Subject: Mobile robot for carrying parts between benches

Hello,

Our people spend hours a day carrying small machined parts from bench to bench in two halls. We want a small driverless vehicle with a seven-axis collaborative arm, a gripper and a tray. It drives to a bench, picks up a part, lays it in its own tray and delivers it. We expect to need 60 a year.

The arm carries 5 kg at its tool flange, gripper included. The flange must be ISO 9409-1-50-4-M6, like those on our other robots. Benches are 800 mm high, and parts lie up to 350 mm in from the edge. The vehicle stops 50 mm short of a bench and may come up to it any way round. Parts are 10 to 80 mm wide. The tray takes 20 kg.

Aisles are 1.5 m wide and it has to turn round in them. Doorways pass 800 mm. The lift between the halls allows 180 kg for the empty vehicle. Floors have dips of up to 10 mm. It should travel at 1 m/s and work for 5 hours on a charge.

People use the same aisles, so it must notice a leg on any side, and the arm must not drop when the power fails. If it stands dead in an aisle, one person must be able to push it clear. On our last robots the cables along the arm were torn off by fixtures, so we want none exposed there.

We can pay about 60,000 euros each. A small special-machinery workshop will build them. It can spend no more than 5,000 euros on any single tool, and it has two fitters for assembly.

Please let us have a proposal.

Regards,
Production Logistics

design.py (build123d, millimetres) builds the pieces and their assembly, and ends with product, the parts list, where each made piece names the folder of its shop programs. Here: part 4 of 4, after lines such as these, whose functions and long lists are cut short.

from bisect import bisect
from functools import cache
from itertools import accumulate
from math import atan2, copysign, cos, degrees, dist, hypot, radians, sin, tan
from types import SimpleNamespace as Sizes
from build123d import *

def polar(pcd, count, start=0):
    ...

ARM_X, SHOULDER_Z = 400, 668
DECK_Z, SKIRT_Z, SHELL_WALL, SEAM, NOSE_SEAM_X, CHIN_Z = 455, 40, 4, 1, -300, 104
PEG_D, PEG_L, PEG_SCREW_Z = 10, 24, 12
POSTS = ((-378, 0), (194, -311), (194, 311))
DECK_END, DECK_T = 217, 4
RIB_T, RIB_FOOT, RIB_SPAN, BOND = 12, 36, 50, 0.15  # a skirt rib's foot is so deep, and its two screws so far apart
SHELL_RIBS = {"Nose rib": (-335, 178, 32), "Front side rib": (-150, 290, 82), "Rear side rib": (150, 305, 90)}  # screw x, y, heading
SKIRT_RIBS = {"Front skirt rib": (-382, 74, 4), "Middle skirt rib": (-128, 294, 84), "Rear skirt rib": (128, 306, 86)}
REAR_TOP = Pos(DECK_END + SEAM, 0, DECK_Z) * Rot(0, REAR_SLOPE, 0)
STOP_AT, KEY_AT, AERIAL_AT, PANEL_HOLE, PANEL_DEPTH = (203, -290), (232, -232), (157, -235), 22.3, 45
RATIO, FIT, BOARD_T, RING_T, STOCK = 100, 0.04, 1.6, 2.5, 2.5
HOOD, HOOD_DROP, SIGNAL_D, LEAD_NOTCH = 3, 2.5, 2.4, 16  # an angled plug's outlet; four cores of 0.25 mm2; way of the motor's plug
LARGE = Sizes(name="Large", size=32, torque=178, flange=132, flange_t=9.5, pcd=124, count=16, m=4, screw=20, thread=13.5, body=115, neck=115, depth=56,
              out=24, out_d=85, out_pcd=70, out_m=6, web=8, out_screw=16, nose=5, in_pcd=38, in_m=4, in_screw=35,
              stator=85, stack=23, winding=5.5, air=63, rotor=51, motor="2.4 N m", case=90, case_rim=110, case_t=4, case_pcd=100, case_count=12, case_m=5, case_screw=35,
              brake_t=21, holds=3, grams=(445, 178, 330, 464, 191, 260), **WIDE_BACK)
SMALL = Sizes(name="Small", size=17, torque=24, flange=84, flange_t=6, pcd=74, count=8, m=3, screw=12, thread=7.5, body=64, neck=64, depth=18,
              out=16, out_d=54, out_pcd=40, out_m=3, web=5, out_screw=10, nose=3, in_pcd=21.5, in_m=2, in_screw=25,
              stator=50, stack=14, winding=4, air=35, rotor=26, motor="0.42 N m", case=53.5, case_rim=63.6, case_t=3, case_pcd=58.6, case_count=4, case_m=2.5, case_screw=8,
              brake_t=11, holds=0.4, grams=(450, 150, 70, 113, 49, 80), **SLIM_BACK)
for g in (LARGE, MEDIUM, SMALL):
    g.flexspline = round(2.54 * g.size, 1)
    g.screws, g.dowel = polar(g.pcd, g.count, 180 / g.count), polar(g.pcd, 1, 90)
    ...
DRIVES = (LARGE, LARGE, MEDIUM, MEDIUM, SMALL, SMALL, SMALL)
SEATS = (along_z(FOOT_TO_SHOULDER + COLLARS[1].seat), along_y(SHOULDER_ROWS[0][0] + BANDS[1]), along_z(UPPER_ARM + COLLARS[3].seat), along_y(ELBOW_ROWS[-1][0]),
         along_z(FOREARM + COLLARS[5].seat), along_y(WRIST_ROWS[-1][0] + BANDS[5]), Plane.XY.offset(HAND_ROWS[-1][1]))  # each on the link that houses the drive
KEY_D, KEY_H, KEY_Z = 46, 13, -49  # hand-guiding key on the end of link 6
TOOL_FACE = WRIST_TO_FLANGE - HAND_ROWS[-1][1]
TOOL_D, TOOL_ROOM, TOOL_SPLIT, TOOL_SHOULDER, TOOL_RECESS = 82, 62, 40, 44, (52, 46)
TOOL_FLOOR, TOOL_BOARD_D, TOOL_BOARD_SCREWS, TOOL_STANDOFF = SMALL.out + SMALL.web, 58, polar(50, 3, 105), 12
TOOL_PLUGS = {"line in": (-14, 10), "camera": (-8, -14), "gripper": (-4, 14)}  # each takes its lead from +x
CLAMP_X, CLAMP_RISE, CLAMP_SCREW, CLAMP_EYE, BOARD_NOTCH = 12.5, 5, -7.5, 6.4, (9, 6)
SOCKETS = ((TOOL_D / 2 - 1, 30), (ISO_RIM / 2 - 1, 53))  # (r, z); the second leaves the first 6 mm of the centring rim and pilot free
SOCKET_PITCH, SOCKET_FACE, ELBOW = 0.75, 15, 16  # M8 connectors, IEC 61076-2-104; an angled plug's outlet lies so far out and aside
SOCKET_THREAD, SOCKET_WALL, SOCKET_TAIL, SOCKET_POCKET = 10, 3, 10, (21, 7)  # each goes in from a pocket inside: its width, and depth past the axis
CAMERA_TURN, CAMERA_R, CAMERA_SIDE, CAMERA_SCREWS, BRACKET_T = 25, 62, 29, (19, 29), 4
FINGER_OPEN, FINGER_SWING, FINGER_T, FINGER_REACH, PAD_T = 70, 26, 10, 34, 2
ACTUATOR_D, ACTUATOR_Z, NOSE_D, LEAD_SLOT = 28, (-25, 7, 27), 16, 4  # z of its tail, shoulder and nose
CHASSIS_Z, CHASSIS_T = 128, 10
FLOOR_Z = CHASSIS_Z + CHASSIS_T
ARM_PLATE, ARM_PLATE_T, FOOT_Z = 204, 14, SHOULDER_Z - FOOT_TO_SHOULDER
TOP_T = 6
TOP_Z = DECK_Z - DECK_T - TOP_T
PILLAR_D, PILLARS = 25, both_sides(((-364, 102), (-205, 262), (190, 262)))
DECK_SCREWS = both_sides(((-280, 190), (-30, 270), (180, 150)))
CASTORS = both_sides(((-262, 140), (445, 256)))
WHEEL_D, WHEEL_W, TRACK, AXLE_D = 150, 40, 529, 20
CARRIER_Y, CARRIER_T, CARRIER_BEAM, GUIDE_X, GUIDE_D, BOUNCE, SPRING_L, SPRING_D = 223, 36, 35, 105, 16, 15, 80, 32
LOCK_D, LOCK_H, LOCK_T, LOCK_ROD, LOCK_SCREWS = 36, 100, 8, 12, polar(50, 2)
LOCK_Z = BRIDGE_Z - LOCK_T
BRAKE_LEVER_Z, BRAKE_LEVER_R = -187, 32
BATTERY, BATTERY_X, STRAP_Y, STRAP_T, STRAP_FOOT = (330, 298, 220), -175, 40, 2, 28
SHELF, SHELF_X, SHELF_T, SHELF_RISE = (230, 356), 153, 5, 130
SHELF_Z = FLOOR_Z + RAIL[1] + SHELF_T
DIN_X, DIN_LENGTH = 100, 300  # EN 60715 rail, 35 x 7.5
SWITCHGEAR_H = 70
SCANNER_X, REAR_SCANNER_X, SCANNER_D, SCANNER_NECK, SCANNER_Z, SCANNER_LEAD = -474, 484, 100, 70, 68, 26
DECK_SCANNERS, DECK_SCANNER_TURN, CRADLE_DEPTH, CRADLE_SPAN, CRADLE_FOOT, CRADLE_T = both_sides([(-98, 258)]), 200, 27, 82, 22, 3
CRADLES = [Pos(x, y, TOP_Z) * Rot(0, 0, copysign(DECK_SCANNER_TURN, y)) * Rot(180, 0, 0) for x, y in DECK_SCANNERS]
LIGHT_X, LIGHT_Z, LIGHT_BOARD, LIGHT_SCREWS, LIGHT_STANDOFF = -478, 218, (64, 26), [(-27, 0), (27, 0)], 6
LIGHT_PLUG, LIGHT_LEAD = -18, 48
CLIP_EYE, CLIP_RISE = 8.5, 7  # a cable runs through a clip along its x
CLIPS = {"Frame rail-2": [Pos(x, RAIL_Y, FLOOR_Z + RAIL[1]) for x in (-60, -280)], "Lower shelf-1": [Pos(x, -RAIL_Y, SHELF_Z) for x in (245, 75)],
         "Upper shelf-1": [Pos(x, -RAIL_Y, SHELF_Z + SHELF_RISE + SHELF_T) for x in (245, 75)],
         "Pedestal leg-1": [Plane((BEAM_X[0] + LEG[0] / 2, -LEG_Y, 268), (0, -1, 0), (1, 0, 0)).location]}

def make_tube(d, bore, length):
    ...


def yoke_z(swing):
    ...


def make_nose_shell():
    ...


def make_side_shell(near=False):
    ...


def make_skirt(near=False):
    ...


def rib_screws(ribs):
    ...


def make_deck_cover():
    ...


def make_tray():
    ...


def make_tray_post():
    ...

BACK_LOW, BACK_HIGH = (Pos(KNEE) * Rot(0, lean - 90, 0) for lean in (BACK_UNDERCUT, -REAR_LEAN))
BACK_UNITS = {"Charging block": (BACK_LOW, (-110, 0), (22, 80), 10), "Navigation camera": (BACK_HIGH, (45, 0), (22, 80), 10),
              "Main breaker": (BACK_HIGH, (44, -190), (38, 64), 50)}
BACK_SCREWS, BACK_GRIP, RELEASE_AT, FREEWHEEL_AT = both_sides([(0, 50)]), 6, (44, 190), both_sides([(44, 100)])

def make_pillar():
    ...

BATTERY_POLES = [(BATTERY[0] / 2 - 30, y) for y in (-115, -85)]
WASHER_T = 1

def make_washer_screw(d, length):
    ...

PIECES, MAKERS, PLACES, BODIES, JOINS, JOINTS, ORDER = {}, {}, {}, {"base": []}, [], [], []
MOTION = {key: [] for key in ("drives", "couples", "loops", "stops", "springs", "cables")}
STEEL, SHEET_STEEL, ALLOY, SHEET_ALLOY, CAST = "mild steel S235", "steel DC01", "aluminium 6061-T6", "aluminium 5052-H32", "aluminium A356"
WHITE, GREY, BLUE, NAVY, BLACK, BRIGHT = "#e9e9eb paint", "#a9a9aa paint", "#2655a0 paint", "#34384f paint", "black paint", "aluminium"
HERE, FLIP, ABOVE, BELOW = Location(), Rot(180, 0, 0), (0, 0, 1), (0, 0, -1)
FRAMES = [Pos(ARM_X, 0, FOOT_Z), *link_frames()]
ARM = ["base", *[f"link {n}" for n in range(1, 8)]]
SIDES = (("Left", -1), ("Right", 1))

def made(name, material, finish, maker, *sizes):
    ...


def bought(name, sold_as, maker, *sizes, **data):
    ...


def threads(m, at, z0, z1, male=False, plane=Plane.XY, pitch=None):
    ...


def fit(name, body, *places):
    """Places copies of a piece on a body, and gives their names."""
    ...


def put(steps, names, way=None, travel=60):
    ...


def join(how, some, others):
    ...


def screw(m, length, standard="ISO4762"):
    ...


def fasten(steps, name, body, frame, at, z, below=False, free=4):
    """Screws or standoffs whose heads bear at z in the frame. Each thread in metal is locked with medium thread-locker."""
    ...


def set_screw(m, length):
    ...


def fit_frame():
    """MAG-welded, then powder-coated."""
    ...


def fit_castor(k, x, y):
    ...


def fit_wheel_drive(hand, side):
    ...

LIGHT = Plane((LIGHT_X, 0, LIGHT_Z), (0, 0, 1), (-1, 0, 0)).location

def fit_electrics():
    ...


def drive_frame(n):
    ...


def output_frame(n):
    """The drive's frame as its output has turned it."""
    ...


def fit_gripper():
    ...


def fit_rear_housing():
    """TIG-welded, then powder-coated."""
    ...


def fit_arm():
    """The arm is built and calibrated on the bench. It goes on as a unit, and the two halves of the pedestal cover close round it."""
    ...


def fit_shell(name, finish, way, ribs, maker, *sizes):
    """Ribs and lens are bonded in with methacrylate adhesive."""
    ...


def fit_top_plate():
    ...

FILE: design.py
def fit_body():
    tapping = screw(4.8, 22, "TAPPING")
    put(ORDER, fit(made("Pillar", ALLOY, BRIGHT, make_pillar), "base", *[Pos(*p, FLOOR_Z) for p in PILLARS]), ABOVE)
    fasten(ORDER, screw(8, 25), "base", HERE, PILLARS, CHASSIS_Z, True)
    for hand, side in SIDES:
        fit_shell(f"{hand} side shell", WHITE, (0, side, 0), [(rib, side) for rib in SHELL_RIBS if "side" in rib], make_side_shell, side < 0)
    fit_shell("Nose shell", WHITE, (-1, 0, 0), [("Nose rib", side) for _, side in SIDES], make_nose_shell)
    fasten(ORDER, tapping, "base", HERE, rib_screws(SHELL_RIBS), CHASSIS_Z, True)
    for hand, side in SIDES:
        fit_shell(f"{hand} skirt", BLUE, BELOW, [(rib, side) for rib in SKIRT_RIBS], make_skirt, side < 0)
    washered = bought("Washer screw M5x45", "socket cap screw M5 x 45 with captive plain washer, ISO 10644", make_washer_screw, 5, 45, material="steel", finish="zinc steel",
                      threads=threads(5, [(0, 0)], -22, WASHER_T - 45, True))
    fasten(ORDER, washered, "base", HERE, rib_screws(SKIRT_RIBS), CHASSIS_Z - RIB_FOOT, True)  # from below, so that a skirt comes off alone
    fit_top_plate()
    put(ORDER, fit(made("Tray peg", "stainless steel 304", "stainless steel", make_tube, PEG_D, 6, PEG_L), "base", *[Pos(*p, TOP_Z + TOP_T) for p in POSTS]), ABOVE)
    fasten(ORDER, screw(5, 30), "base", HERE, POSTS, TOP_Z + TOP_T + PEG_L)
    fasten(ORDER, screw(6, 20, "ISO10642"), "base", HERE, PILLARS, TOP_Z + TOP_T)
    put(ORDER, fit(made("Deck cover", "ABS", "#b9b9ba plastic", make_deck_cover), "base", Pos(0, 0, DECK_Z - DECK_T)), ABOVE)
    fasten(ORDER, tapping, "base", HERE, rib_screws(SHELL_RIBS), TOP_Z + TOP_T)
    fasten(ORDER, screw(4, 10, "ISO10642"), "base", HERE, DECK_SCREWS, DECK_Z)
    places = [Pos(x, y, DECK_Z) * Rot(0, 0, 0 if y else 90) for x, y in POSTS]
    posts = put(ORDER, fit(made("Tray post", ALLOY, "#d4d4d2 paint", make_tray_post), "base", *places), ABOVE, 35)
    for place in places:  # with these three slackened, the tray lifts off with its posts
        fasten(ORDER, set_screw(5, 12), "base", place * Plane.YZ.location, [(0, PEG_SCREW_Z)], PEG_D / 2 + 12)
    join("glue", posts, put(ORDER, fit(made("Tray", "ABS", GREY, make_tray), "base", HERE), ABOVE, 55))


def cable(d, *points, finish="black rubber"):
    """Each point: body, frame, place in it, and the direction there."""
    MOTION["cables"].append({"d": d, "finish": finish, "through": [
        [body, (at := (frame * Pos(*p)).position), ((frame * Pos(*p) * Pos(*way)).position - at).normalized()] for body, frame, p, way in points]})


# Ways of the harness through the links, from the joint before: (place, direction). In upper arm and forearm it doubles back,
# so that its plug reaches out of the link to the drive before that goes in
HARNESS = {1: [((0, -28, -104), (0, -3, 2)), ((0, -84, -48), (0, 0, 1))],
           2: [((0, 96, 17), (0, 0, 1)), ((0, 93.5, 68), (0, -1, 14)), ((0, 85, 140), (0, -1, 4)), ((0, 72, 182), (0, -1, 5)), ((0, 59, 195), (0, -1, 0)),
               ((0, 47, 180), (0, 0, -1)), ((0, 50, 139), (0, 0, -1))],
           3: [((0, -20, -104), (0, -2, 3)), ((0, -52, -48), (0, 0, 1))],
           4: [((0, 84, 16), (0, 0, 1)), ((0, 84, 66), (0, 0, 1)), ((0, 76, 140), (0, -1, 6)), ((0, 66, 190), (0, -1, 5)), ((0, 52, 203), (0, -1, 0)),
               ((0, 39, 189), (0, 0, -1)), ((0, 39, 166), (0, 0, -1))],
           5: [((0, -24, -122), (0, -1, 1)), ((0, -76, -58), (0, -1, 1)), ((0, -108, -38), (0, -1, 0))],
           6: [((-16, 0, 4), (-2, 0, 1)), ((-38, 0, 24), (0, 0, 1))]}
PLUG_KEY = 300


def cores(g):
    """The harness is three loose lines that twist freely: 48 V, the signal cable and 0 V. Each has its shift, diameter and finish."""
    pitch = (g.core + SIGNAL_D) / 2 + 0.1
    return (pitch, g.core, "red plastic"), (0, SIGNAL_D, "orange plastic"), (-pitch, g.core, "black plastic")


def line_inlet(n, shift):
    g = DRIVES[n - 1]
    w, _, h = g.line_plug
    return ARM[n - 1], drive_frame(n), (-g.plug_r - w / 2 - HOOD, shift, g.board_z - BOARD_T - h + HOOD_DROP), (1, 0, 0)


def lay_arm_cables():
    tool, under, ahead, behind = (ARM[7], output_frame(7)), TOOL_FLOOR + TOOL_STANDOFF, (1, 0, 0), (-1, 0, 0)
    for n, g in enumerate(DRIVES, 1):
        here, r = (ARM[n - 1], drive_frame(n)), g.plug_r
        for s, d, finish in cores(DRIVES[n] if n < 7 else g):
            points = [(*here, (r, s, g.board_z - BOARD_T - g.terminal[2]), BELOW), (*here, (r / 2, s, g.end_z - r / 2), behind), (*here, (0, s, g.end_z), ABOVE),
                      (ARM[n], output_frame(n), (0, s, g.out + 1), ABOVE)]
            if n < 7:
                points += [*((ARM[n], FRAMES[n] * Pos(SEATS[n].y_dir * s), *p) for p in HARNESS[n]), line_inlet(n + 1, s)]
            else:
                (x, y), (w, _, h), z = TOOL_PLUGS["line in"], g.line_plug, TOOL_FLOOR + CLAMP_RISE
                points += [(*tool, (CLAMP_X - 3, s, z), ahead), (*tool, (CLAMP_X + 3, s, z), ahead), (*tool, (24.5 - s, 9, z), (0, 1, 0)), (*tool, (15.5, 18 - s, z), behind),
                           (*tool, (x + w / 2 + HOOD, y - s, under - h + HOOD_DROP), behind)]
            cable(d, *points, finish=finish)
        for x in (-g.motor_pitch, 0, g.motor_pitch):
            cable(g.lead, (*here, (x, (g.stator + g.air) / 4, g.stack_z - g.winding), BELOW), (*here, (x, g.lead_r, g.board_z + g.motor_plug[2]), BELOW), finish="red plastic")
        (x, y), = polar(g.brake + 2.4, 1, 66)
        cable(2, (*here, (x, y, g.back_z - 3), BELOW), (*here, (x, y, g.board_z), BELOW))  # brake
    (r, z), (x, y), lens = SOCKETS[0], TOOL_PLUGS["camera"], (ARM[7], output_frame(7) * Rot(0, 0, CAMERA_TURN))
    cable(1.2, (*tool, (0, SOCKET_TAIL - r, z), (0, 1, 0)), (*tool, (0, -25.5, under + BOARD_T), ABOVE), (*tool, (1.5, -20, under + 5.5), (0, 1, 0)),
          (*tool, (x + 4, y, under + BOARD_T + 1), behind))  # camera's socket, flat
    cable(3, (*tool, (ELBOW, -r - ELBOW, z), ahead), (*tool, (58, -34, z - 4), (1, 1.2, -0.1)),
          (*lens, (CAMERA_R + 8, -CAMERA_SIDE / 2, 22), (0, 1, 0)), finish="light grey plastic")  # camera
    (r, z), (x, y), slot = SOCKETS[1], TOOL_PLUGS["gripper"], TOOL_FACE + LEAD_SLOT / 2
    cable(1.2, (*tool, (0, SOCKET_TAIL - r, z), (0, 1, 0)), (*tool, (0, SOCKET_TAIL + 4.5 - r, z - 4.5), BELOW), (*tool, (9, -17, TOOL_SPLIT + 1), ahead),
          (*tool, (21, -2, TOOL_SPLIT), (0, 1, 0)), (*tool, (x + 4, y, under + BOARD_T + 1), behind))  # gripper's socket, flat
    cable(2.5, (*tool, (0, -ACTUATOR_D / 2, slot), (0, -1, 0)), (*tool, (0, -r - 3, slot), (0, -1, 0)), (*tool, (ELBOW, -r - ELBOW, z + 17), ahead),
          (*tool, (ELBOW + 8.5, -r - ELBOW, z + 8.5), BELOW), (*tool, (ELBOW, -r - ELBOW, z), behind))  # gripper
    cable(2, (ARM[6], FRAMES[6], (0, 0, KEY_Z), ABOVE), (ARM[6], FRAMES[6], (9, -6, -5), (1, -2, 8)),
          (ARM[6], drive_frame(7), (*polar(2 * SMALL.plug_r, 1, PLUG_KEY)[0], SMALL.board_z - BOARD_T), ABOVE))  # guiding key


def lay_base_cables():
    def run(d, *points, **how):
        cable(d, *[("base", HERE, *p) if len(p) == 2 else ("base", *p) for p in points], **how)

    def clipped(host, aside=0, rise=0):
        return [(place, (x, aside, CLIP_RISE + rise), front) for place in CLIPS[host] for x in (8, -8)]

    def behind(name, u, v):
        face, (x, y), _, depth = BACK_UNITS[name]
        return face, (x + u, y + v, depth), ABOVE
    back, front, left, right, red, black = (1, 0, 0), (-1, 0, 0), (0, -1, 0), (0, 1, 0), "red plastic", "black rubber"
    fore, aft, z, top, upper = DIN_X - 40, DIN_X + 40, SHELF_Z + 25, SHELF_Z + 48, SHELF_Z + SHELF_RISE + 30
    pole_x, pole_z, battery = BATTERY_X + BATTERY_POLES[0][0] + 8, FLOOR_Z + BATTERY[2] + 7, BATTERY_X + BATTERY[0] / 2
    for (_, y), side, to, finish in zip(BATTERY_POLES, (-1, 1), (-88, -1), (red, black)):
        run(7, behind("Main breaker", 9, 20 * side), ((265, 4 * side - 154, upper - 12), front), ((70, 4 * side - 154, upper - 12), front),
            ((pole_x, y, pole_z), front), finish=finish)  # battery, breaker
        run(7, behind("Main breaker", -9, 20 * side), ((330, 5 * side - 125, 250), front), ((250, 5 * side - 122, 250), front),
            ((aft, to, top - 6), front), finish=finish)  # breaker to first contactor and negative bar
    for d, x, a, b, high, finish in ((7, fore + 9, -76, -28, 24, red), (7, aft - 9, -40, 8, 24, red),  # both contactors, fuse block
                                     (3, fore + 9, -110, -88, 12, red), (3, fore + 9, -122, 1, 50, red),  # precharge, across the second contactor
                                     (4, aft - 3, -92, 16, 44, red),  # unswitched way
                                     (4, fore + 9, 21, 49, 14, red), (4, fore + 9, 65, 95, 15, black),  # converter, safety controller
                                     (3, aft - 12, -47, 92, 52, black), (3, aft - 12, -60, 100, 62, black), (3, aft - 12, -112, 108, 72, black)):  # coils
        run(d, ((x, a, top), ABOVE), ((x, (a + b) / 2, top + high), right), ((x, b, top), BELOW), finish=finish)
    for y, to in ((9, -45), (21, 65)):
        run(5, ((aft, y, top - 6), back), ((190, (y + to) / 2, top + 16), (1, (to - y) / 50, 0.2)), ((215, to, SHELF_Z + 31), BELOW), finish=red)  # wheel drives' supply
    for _, side in SIDES:
        carrier = "left carrier" if side < 0 else "right carrier"
        cable(7, ("base", HERE, (252.5, side * 60, z - 5), back), ("base", HERE, (276, side * 60, SHELF_Z - 4), BELOW), ("base", HERE, (200, side * 60, 116), (-3, 0, -1)),
              (carrier, HERE, (30, side * 60, WHEEL_D / 2), front), finish="orange plastic")  # wheel motor, brake and encoder
        cable(5, ("base", BACK_HIGH, (*FREEWHEEL_AT[side < 0], PANEL_DEPTH), ABOVE), ("base", HERE, (425, side * 108, 255), (-1, 0, -0.9)),
              ("base", HERE, (372, side * 98, 150), (-1, -side * 0.3, -2.2)), ("base", HERE, (270, side * 50, 100), (-1, -side * 0.4, 0)),
              (carrier, HERE, (10, side * (CARRIER_Y - CARRIER_T / 2 + BRAKE_LEVER_Z), WHEEL_D / 2 + BRAKE_LEVER_R), front))  # Bowden cable of the wheel's brake
        run(3, ((252.5, side * 105, z), back), ((286, side * 105, 280), ABOVE), ((250, side * 105, upper), front))  # wheel bus
        run(3, ((aft, 102 + 12 * side, z - 10), back), *[((155, 0, z - 15), left)] * (side < 0), ((177.5, 30 + 84 * side, z - 10), back))  # wheel drive's 24 V and STO
        run(3, ((fore, 102 + 3 * side, top - 6), front), ((2 + 4 * side, 70 + 60 * side, 340), (0, side, 1)), ((0, side * (CARRIER_Y - 13), LOCK_Z + LOCK_H - 10), (0, side, 0)))  # suspension lock
    run(8, ((fore, 5, z), front), ((18, -20, 280), ABOVE), ((70, -48, upper), back), finish=red)  # arm controller's 48 V
    run(5, ((fore, 87, z - 10), front), ((24, 30, 280), (0, -1, 1.2)), ((70, -22, upper + 12), back))  # its 24 V, brake release, stop and STO
    run(4, ((fore, 55, z), front), ((14, 70, 280), ABOVE), ((70, 75, upper), back))  # computer's supply
    run(3, ((fore, 94, z), front), ((18, 94, 280), ABOVE), ((70, 94, upper), back))  # safety bus
    run(4, ((120, -10, upper), right), ((120, 15, upper), right))  # computer, arm controller
    run(3, ((235, 0, SHELF_Z + 12), back), ((286, 15, 280), ABOVE), ((250, 30, upper), front))  # inertial unit
    for s, d, finish in cores(LARGE):  # the loop lets the arm be lifted far enough to pull its plug
        run(d, ((250, s - 25, upper), back), ((285, s - 25, 325), (1, 0, -1.8)), ((350, s - 25, 296), back), ((385, s - 28, 260), BELOW), ((393 + s, 10, 220), right),
            ((ARM_X + s, 48, 270), ABOVE), ((ARM_X + s, 49, FOOT_Z + 1), ABOVE), line_inlet(1, s)[1:], finish=finish)
    for at, aside, y in ((STOP_AT, -2.1, 106), (KEY_AT, 2.1, 114)):
        run(4, (REAR_TOP, (*at, -PANEL_DEPTH), BELOW), *clipped("Pedestal leg-1", aside), ((300, -12, 268 - 2 * aside), front),
            ((200, y - 30, 268 - 2 * aside), (-1, 1, 0)), ((aft, y, top - 6), front))  # stop button and reset
    run(4, (BACK_HIGH, (*RELEASE_AT, PANEL_DEPTH), ABOVE), ((300, 125, 250), front), ((aft, 122, top - 6), front))  # release button
    run(3, (REAR_TOP, (KEY_AT[0] - 6, KEY_AT[1], -PANEL_DEPTH), BELOW), ((385, -215, 335), (-3, 1, 0)), *clipped("Upper shelf-1"), ((battery, -138, 335), front))  # battery on and off
    run(3, (REAR_TOP, (*AERIAL_AT, -PANEL_DEPTH), BELOW), ((340, -190, 368), (-1, 1, 0)), ((285, -100, 385), right), ((280, 30, 378), right), ((250, 65, 370), front))  # aerial
    run(4, behind("Navigation camera", 0, 20), ((450, 25, 292), front), ((330, 42, 305), (-3, 0, 1)), ((250, 48, upper - 8), front))  # navigation camera
    run(7, behind("Charging block", 0, -20), ((430, -25, 202), front), ((375, -80, 205), left), *clipped("Lower shelf-1"), ((battery, -138, 215), front), finish=red)  # charging
    run(3, behind("Charging block", 0, 20), ((435, 25, 202), front), ((345, 25, 204), front), ((280, 45, 242), (-3, 1, 0.5)), ((200, 98, top), (-3, 1, 0)),
        ((aft, 99, top - 6), front))  # pilot contact to the safety controller
    run(3, ((fore, 118, top - 6), front), ((battery, 118, top - 6), front))  # enable of the charging relay
    run(4, ((70, 64, upper), front), ((battery, 64, 340), front))  # battery's CAN line
    for side, y, end in ((1, -2, [((25, 128, 290), (0, -1, -4)), ((fore, 124, top - 12), back)]), (1, 2, [((70, 108, upper + 12), back)]),
                         (-1, -2, [((22, -166, 320), (1, 0, -2)), ((DIN_X, -110, 288), right), ((DIN_X, 70, 288), right), ((DIN_X, 106, SHELF_Z + SWITCHGEAR_H), BELOW)]),
                         (-1, 2, [((38, -110, 402), right), ((38, -10, 402), right), ((70, 40, 370), back)])):
        run(3.5, (CRADLES[side < 0], (SCANNER_LEAD, side * y, CRADLE_DEPTH), ABOVE), ((-90, side * (205 - 2 * y), 388), (2, -side, 0)),
            ((-20, side * (168 - 2 * y), 372), (3, -side, -1)), *end)  # deck scanners: to the safety controller, and their scans to the computer
    for side, ends in ((-1, [((280, 25, 236), (-3, 1, 0.5)), ((200, 84, top - 6), (-3, 1, 0)), ((aft, 92, top - 6), front)]),
                       (1, [((284, 30, 270), (0, 1, 4)), ((250, 85, upper), front)])):
        run(3.5, ((REAR_SCANNER_X - SCANNER_LEAD, 2 * side, CHASSIS_Z), ABOVE), ((REAR_SCANNER_X - SCANNER_LEAD, 2 * side, 175), ABOVE), ((435, 2 * side, 196), front),
            ((345, 2 * side, 196), front), *ends)  # rear scanner: to the safety controller, and its scans to the computer
    scanner = lambda y: [((-405, 75 + y, 180), (-1, -2, 0)), ((-440, 18 + y, 168), (-1, -2, -1)), ((SCANNER_X + SCANNER_LEAD, y, FLOOR_Z), BELOW)]
    light = [((-410, 85, 200), (-1, -2, 0)), ((-462, 0, LIGHT_Z - LIGHT_LEAD), front), ((-484, 0, LIGHT_Z - LIGHT_LEAD), front),
             ((-498, 0, LIGHT_Z - 33), ABOVE), (LIGHT, (LIGHT_PLUG, 0, LIGHT_STANDOFF + BOARD_T), BELOW)]
    for start, aside, rise, end in (([((fore, 112, z), front), ((15, 142, z - 8), (-1, 1, -0.2))], -1.9, -1, scanner(-2)),
                                    ([((fore, 122, z), front), ((15, 154, z - 8), (-1, 1, -0.2))], 1.9, -1, light),
                                    ([((70, 122, upper), front), ((16, 150, 270), (0, 1, -4))], 0, 2.2, scanner(2))):
        run(3.5, *start, *clipped("Frame rail-2", aside, rise), ((-345, 160 + aside, 197 + rise), (-3, -1, 0)), *end)  # front scanner, light, and the scans


def copies(name):
    maker, sizes = MAKERS[name]
    piece = maker(*sizes)
    return [place * piece for place in PLACES[name]]


if __name__ == "__main__":
    fit_frame()
    wheels = [fit_castor(k, *at) for k, at in enumerate(CASTORS, 1)] + [fit_wheel_drive(hand.lower(), side) for hand, side in SIDES]
    fit_electrics()
    fit_rear_housing()
    fit_arm()
    fit_body()
    fit_gripper()
    lay_arm_cables()
    lay_base_cables()
    assembly = Compound(children=[
        *copies("Chassis plate"),  # Chassis plate
        *copies("Cross beam"),  # Cross beam
        *copies("Frame rail"),  # Frame rail
        *copies("Pedestal leg"),  # Pedestal leg
        *copies("Arm plate"),  # Arm plate
        *copies("Lower shelf"),  # Lower shelf
        *copies("Dowel 8x24"),  # Dowel 8x24
        *copies("Castor plate"),  # Castor plate
        *copies("Castor fork"),  # Castor fork
        *copies("Castor wheel"),  # Castor wheel
        *copies("Cap screw M8x12"),  # Cap screw M8x12
        *copies("Wheel carrier"),  # Wheel carrier
        *copies("Ball bush"),  # Ball bush
        *copies("Bush spacer"),  # Bush spacer
        *copies("Gear motor"),  # Gear motor
        *copies("Gear motor shaft"),  # Gear motor shaft
        *copies("Cap screw M5x45"),  # Cap screw M5x45
        *copies("Drive wheel"),  # Drive wheel
        *copies("Axle washer"),  # Axle washer
        *copies("Cap screw M6x16"),  # Cap screw M6x16
        *copies("Spring seat"),  # Spring seat
        *copies("Wheel spring"),  # Wheel spring
        *copies("Guide"),  # Guide
        *copies("Cap screw M8x25"),  # Cap screw M8x25
        *copies("Suspension lock"),  # Suspension lock
        *copies("Suspension lock rod"),  # Suspension lock rod
        *copies("Guide bridge"),  # Guide bridge
        *copies("Battery"),  # Battery
        *copies("Battery pad"),  # Battery pad
        *copies("Battery strap"),  # Battery strap
        *copies("Cap screw M5x10"),  # Cap screw M5x10
        *copies("Mounting rail"),  # Mounting rail
        *copies("Cap screw M4x6"),  # Cap screw M4x6
        *copies("Precharge relay"),  # Precharge relay
        *copies("Contactor"),  # Contactor
        *copies("Fuse block"),  # Fuse block
        *copies("Converter"),  # Converter
        *copies("Safety controller"),  # Safety controller
        *copies("Wheel drive"),  # Wheel drive
        *copies("Cap screw M4x8"),  # Cap screw M4x8
        *copies("Inertial unit"),  # Inertial unit
        *copies("Standoff M5x130"),  # Standoff M5x130
        *copies("Upper shelf"),  # Upper shelf
        *copies("Cap screw M5x12"),  # Cap screw M5x12
        *copies("Arm controller"),  # Arm controller
        *copies("Navigation computer"),  # Navigation computer
        *copies("Nose bracket"),  # Nose bracket
        *copies("Laser scanner"),  # Laser scanner
        *copies("Cap screw M5x16"),  # Cap screw M5x16
        *copies("Cable bush 9x5"),  # Cable bush 9x5
        *copies("Standoff M2.5x6"),  # Standoff M2.5x6
        *copies("Light board"),  # Light board
        *copies("Cap screw M2.5x6"),  # Cap screw M2.5x6
        *copies("Cable clip"),  # Cable clip
        *copies("Rear housing"),  # Rear housing
        *copies("Rear lug"),  # Rear lug
        *copies("Back panel"),  # Back panel
        *copies("Stop collar"),  # Stop collar
        *copies("Stop button"),  # Stop button
        *copies("Panel nut"),  # Panel nut
        *copies("Key switch"),  # Key switch
        *copies("Aerial"),  # Aerial
        *copies("Release button"),  # Release button
        *copies("Brake release knob"),  # Brake release knob
        *copies("Charging block"),  # Charging block
        *copies("Cap screw M4x10"),  # Cap screw M4x10
        *copies("Navigation camera"),  # Navigation camera
        *copies("Main breaker"),  # Main breaker
        *copies("Arm foot"),  # Arm foot
        *copies("Gear housing"),  # Gear housing
        *copies("Crossed roller bearing outer"),  # Crossed roller bearing outer
        *copies("Crossed roller bearing inner"),  # Crossed roller bearing inner
        *copies("Output hub"),  # Output hub
        *copies("Bearing cap"),  # Bearing cap
        *copies("Shaft seal 85"),  # Shaft seal 85
        *copies("Countersunk screw M3x10"),  # Countersunk screw M3x10
        *copies("Cup flange"),  # Cup flange
        *copies("Flexspline"),  # Flexspline
        *copies("Circular spline"),  # Circular spline
        *copies("Large wave generator"),  # Large wave generator
        *copies("Gear cover"),  # Gear cover
        *copies("Shaft seal 55"),  # Shaft seal 55
        *copies("Dowel 6x10"),  # Dowel 6x10
        *copies("Large rotor shaft"),  # Large rotor shaft
        *copies("Cap screw M4x35"),  # Cap screw M4x35
        *copies("Large rotor"),  # Large rotor
        *copies("Large motor case"),  # Large motor case
        *copies("Large stator"),  # Large stator
        *copies("Cap screw M5x35"),  # Cap screw M5x35
        *copies("Bearing 6805 inner"),  # Bearing 6805 inner
        *copies("Bearing 6805 outer"),  # Bearing 6805 outer
        *copies("Snap ring 25"),  # Snap ring 25
        *copies("Large brake"),  # Large brake
        *copies("Large brake disc"),  # Large brake disc
        *copies("Motor encoder ring 35"),  # Motor encoder ring 35
        *copies("Bearing 6703 inner"),  # Bearing 6703 inner
        *copies("Bearing 6703 outer"),  # Bearing 6703 outer
        *copies("Standoff M3x25"),  # Standoff M3x25
        *copies("Large drive board"),  # Large drive board
        *copies("Large line connector"),  # Large line connector
        *copies("Large line terminal"),  # Large line terminal
        *copies("Large phase connector"),  # Large phase connector
        *copies("Cap screw M3x6"),  # Cap screw M3x6
        *copies("Large cable tube"),  # Large cable tube
        *copies("Output encoder ring 35"),  # Output encoder ring 35
        *copies("Set screw M3x6"),  # Set screw M3x6
        *copies("Cable bush 14x5"),  # Cable bush 14x5
        *copies("Dowel 4x10"),  # Dowel 4x10
        *copies("Cap screw M4x20"),  # Cap screw M4x20
        *copies("Shoulder link"),  # Shoulder link
        *copies("Shoulder flange"),  # Shoulder flange
        *copies("Dowel 5x10"),  # Dowel 5x10
        *copies("Foot ring"),  # Foot ring
        *copies("Upper arm link"),  # Upper arm link
        *copies("Shoulder ring"),  # Shoulder ring
        *copies("Cable bush 24x8"),  # Cable bush 24x8
        *copies("Medium reducer housing"),  # Medium reducer housing
        *copies("Medium reducer output"),  # Medium reducer output
        *copies("Medium wave generator"),  # Medium wave generator
        *copies("Medium rotor shaft"),  # Medium rotor shaft
        *copies("Cap screw M3x30"),  # Cap screw M3x30
        *copies("Medium rotor"),  # Medium rotor
        *copies("Medium motor case"),  # Medium motor case
        *copies("Medium stator"),  # Medium stator
        *copies("Cap screw M3x8"),  # Cap screw M3x8
        *copies("Medium brake"),  # Medium brake
        *copies("Medium brake disc"),  # Medium brake disc
        *copies("Standoff M3x18"),  # Standoff M3x18
        *copies("Medium cable tube"),  # Medium cable tube
        *copies("Cap screw M4x16"),  # Cap screw M4x16
        *copies("Elbow link"),  # Elbow link
        *copies("Elbow flange"),  # Elbow flange
        *copies("Clamp half"),  # Clamp half
        *copies("Arm ring"),  # Arm ring
        *copies("Forearm link"),  # Forearm link
        *copies("Elbow ring"),  # Elbow ring
        *copies("Cable bush 24x7"),  # Cable bush 24x7
        *copies("Small reducer housing"),  # Small reducer housing
        *copies("Small reducer output"),  # Small reducer output
        *copies("Small wave generator"),  # Small wave generator
        *copies("Dowel 3x10"),  # Dowel 3x10
        *copies("Small rotor shaft"),  # Small rotor shaft
        *copies("Cap screw M2x25"),  # Cap screw M2x25
        *copies("Small rotor"),  # Small rotor
        *copies("Small motor case"),  # Small motor case
        *copies("Small stator"),  # Small stator
        *copies("Cap screw M2.5x8"),  # Cap screw M2.5x8
        *copies("Bearing 6802 inner"),  # Bearing 6802 inner
        *copies("Bearing 6802 outer"),  # Bearing 6802 outer
        *copies("Snap ring 15"),  # Snap ring 15
        *copies("Small brake"),  # Small brake
        *copies("Small brake disc"),  # Small brake disc
        *copies("Motor encoder ring 30"),  # Motor encoder ring 30
        *copies("Bearing 6700 inner"),  # Bearing 6700 inner
        *copies("Bearing 6700 outer"),  # Bearing 6700 outer
        *copies("Standoff M2.5x15"),  # Standoff M2.5x15
        *copies("Small drive board"),  # Small drive board
        *copies("Small line connector"),  # Small line connector
        *copies("Small line terminal"),  # Small line terminal
        *copies("Small phase connector"),  # Small phase connector
        *copies("Small cable tube"),  # Small cable tube
        *copies("Output encoder ring 30"),  # Output encoder ring 30
        *copies("Cable bush 8.2x5"),  # Cable bush 8.2x5
        *copies("Cap screw M3x12"),  # Cap screw M3x12
        *copies("Wrist link"),  # Wrist link
        *copies("Wrist flange"),  # Wrist flange
        *copies("Cap screw M3x16"),  # Cap screw M3x16
        *copies("Hand link"),  # Hand link
        *copies("Wrist ring"),  # Wrist ring
        *copies("Cable bush 19x5"),  # Cable bush 19x5
        *copies("Cap screw M3x10"),  # Cap screw M3x10
        *copies("Tool ring"),  # Tool ring
        *copies("Tool housing"),  # Tool housing
        *copies("Tool socket"),  # Tool socket
        *copies("Socket nut"),  # Socket nut
        *copies("Lead clamp"),  # Lead clamp
        *copies("Standoff M2.5x12"),  # Standoff M2.5x12
        *copies("Tool board"),  # Tool board
        *copies("Tool flange"),  # Tool flange
        *copies("Camera bracket"),  # Camera bracket
        *copies("Wrist camera"),  # Wrist camera
        *copies("Tool plug"),  # Tool plug
        *copies("Shoulder cover"),  # Shoulder cover
        *copies("Upper arm cover"),  # Upper arm cover
        *copies("Elbow cover"),  # Elbow cover
        *copies("Forearm cover"),  # Forearm cover
        *copies("Wrist cover"),  # Wrist cover
        *copies("Hand cover"),  # Hand cover
        *copies("Blue cover"),  # Blue cover
        *copies("Guiding key"),  # Guiding key
        *copies("Left pedestal cover"),  # Left pedestal cover
        *copies("Right pedestal cover"),  # Right pedestal cover
        *copies("Tapping screw 4.8x9.5"),  # Tapping screw 4.8x9.5
        *copies("Pillar"),  # Pillar
        *copies("Left side shell"),  # Left side shell
        *copies("Front side rib"),  # Front side rib
        *copies("Rear side rib"),  # Rear side rib
        *copies("Right side shell"),  # Right side shell
        *copies("Nose shell"),  # Nose shell
        *copies("Nose rib"),  # Nose rib
        *copies("Lens"),  # Lens
        *copies("Tapping screw 4.8x22"),  # Tapping screw 4.8x22
        *copies("Left skirt"),  # Left skirt
        *copies("Front skirt rib"),  # Front skirt rib
        *copies("Middle skirt rib"),  # Middle skirt rib
        *copies("Rear skirt rib"),  # Rear skirt rib
        *copies("Right skirt"),  # Right skirt
        *copies("Washer screw M5x45"),  # Washer screw M5x45
        *copies("Top plate"),  # Top plate
        *copies("Scanner cradle"),  # Scanner cradle
        *copies("Tray peg"),  # Tray peg
        *copies("Cap screw M5x30"),  # Cap screw M5x30
        *copies("Countersunk screw M6x20"),  # Countersunk screw M6x20
        *copies("Deck cover"),  # Deck cover
        *copies("Countersunk screw M4x10"),  # Countersunk screw M4x10
        *copies("Tray post"),  # Tray post
        *copies("Set screw M5x12"),  # Set screw M5x12
        *copies("Tray"),  # Tray
        *copies("Palm"),  # Palm
        *copies("Dowel 6x14"),  # Dowel 6x14
        *copies("Gripper actuator"),  # Gripper actuator
        *copies("Gripper actuator rod"),  # Gripper actuator rod
        *copies("Yoke"),  # Yoke
        *copies("Gripper side"),  # Gripper side
        *copies("Countersunk screw M3x16"),  # Countersunk screw M3x16
        *copies("Gripper cheek"),  # Gripper cheek
        *copies("Dowel 4x24"),  # Dowel 4x24
        *copies("Finger crank"),  # Finger crank
        *copies("Dowel 4x16"),  # Dowel 4x16
        *copies("Finger link"),  # Finger link
        *copies("Finger"),  # Finger
        *copies("Finger pad"),  # Finger pad
        *copies("Cap screw M6x12"),  # Cap screw M6x12
    ])
    product = {
        "name": "Mobile manipulator with a seven-axis collaborative arm",
        "yearly": 60,
        "pieces": PIECES, "bodies": BODIES, "joins": JOINS, "joints": JOINTS, "order": ORDER,

        # Rails: 48 V 63 A from the battery through the breaker on the back panel to the fuse block. Behind two contactors in series lie the power stages of
        # the arm (30 A fuse) and of both wheel drives (20 A fuse each, 40 A peak). The first contactor closes without load, the precharge relay fills the
        # drives' capacitors with 5 A, then the second closes. Ahead of them lies the converter (10 A fuse): 24 V 10 A for safety controller, computer,
        # scanners, navigation camera, light, suspension locks, and the logic of arm controller, joints and wheel drives, which so stays on in every stop.
        # All returns meet on the block's negative bar. The battery reports its charge, temperature and faults to the computer by CAN.
        # Charging: the block is dead until the dock touches its pilot contact. The safety controller then holds the wheel drives in STO and enables the
        # battery's relay, which the computer closes and opens by CAN. The wheels are freed once the enable is off; a lost pilot drops the relay at once.
        # J1 to J7: motor, brake and both encoder rings are on the joint's own drive board, which the harness reaches from the board before.
        # Its 48 V and 0 V lines are 4 mm2 with 40 A plugs as far as J4 (all axes at their rating take 30 A, to which the controller holds the sum),
        # then 0.75 mm2 with 15 A plugs behind the slow 10 A fuse of the J4 board. Its signal cable holds 24 V (3 A fuse), brake release (3 A fuse) and CAN FD.
        # The guiding key is an input of the J7 board. All three lines go on to the tool board. It feeds the wrist camera from 24 V (0.5 A fuse), and the gripper
        # from the switched 48 V (2 A fuse) through a 24 V 2 A converter that stops under 36 V. The arm controller's STO opens that 48 V line, so every stop
        # cuts the gripper, whose screw keeps the work held. Its current limit follows the opening, and holds a finger to 140 N.
        # Wheel motors, their brakes and encoders: one orange cable each to a wheel drive. The suspension locks open only with the wheels' brakes.
        # The four scanners send their scans to the computer, and their field signals to the safety controller: it has the drives ramp down, then sets their STO,
        # and lets them go on when all fields are clear. The stop button (two channels) does the same and then drops both contactors; without 48 V all brakes close.
        # Release button: while it is held, 24 V opens the arm's brakes without drive power, and the boards short their motors, so that the arm yields slowly.
        # The same line then feeds the gripper, and the tool board runs it open with 0.5 A.
        # Brake release knobs: pulled and turned, each holds a wheel's brake open without power, and about 80 N push the robot away.
        # The brakes' switches report this through the orange cables, and the drives stay off until both knobs are back.
        # Key switch: turned left, it switches the battery on or off; turned right, it resets the safety controller.
        **MOTION,  # "cables", drives, couples, loops, stops and springs
        "tools": [{"on": "Tool flange-1", "at": FRAMES[7].position, "payload_kg": 5}],
        "rolls": {"along": [-1, 0, 0], "wheels": wheels},
        "carries": [{"on": ["Tray-1"], "newtons": 200}],
        "spec": {"grams": 155000, "volts": 48, "watts": 400, "run_hours": 5, "mates": [["Tool flange-1", "PCD 50"]]},  # the mass is an estimate
        "show": [{"move": {"roll": 500}, "seconds": 1.5},
                 {"move": {"J1": 80, "J2": -5, "J3": 20, "J4": -15, "J5": -25, "J6": 40, "J7": 70, "grip": yoke_z(FINGER_OPEN) - yoke_z(FINGER_SWING)}, "seconds": 1.4},
                 {"move": {"J2": 16, "J3": 10, "J4": -18, "J5": -16, "J6": 30}, "seconds": 0.7},
                 {"move": {"grip": -1}, "seconds": 1.4},
                 {"move": {"J2": -12, "J4": -5}, "seconds": 0.6},
                 {"move": {"J1": -3, "J3": 0, "J5": -8, "J6": 38, "J7": -20}, "seconds": 1.3},
                 {"move": {"J2": -13, "J4": 23, "J6": 20}, "seconds": 0.7},
                 {"move": {"grip": 4}, "seconds": 0.6}],
    }
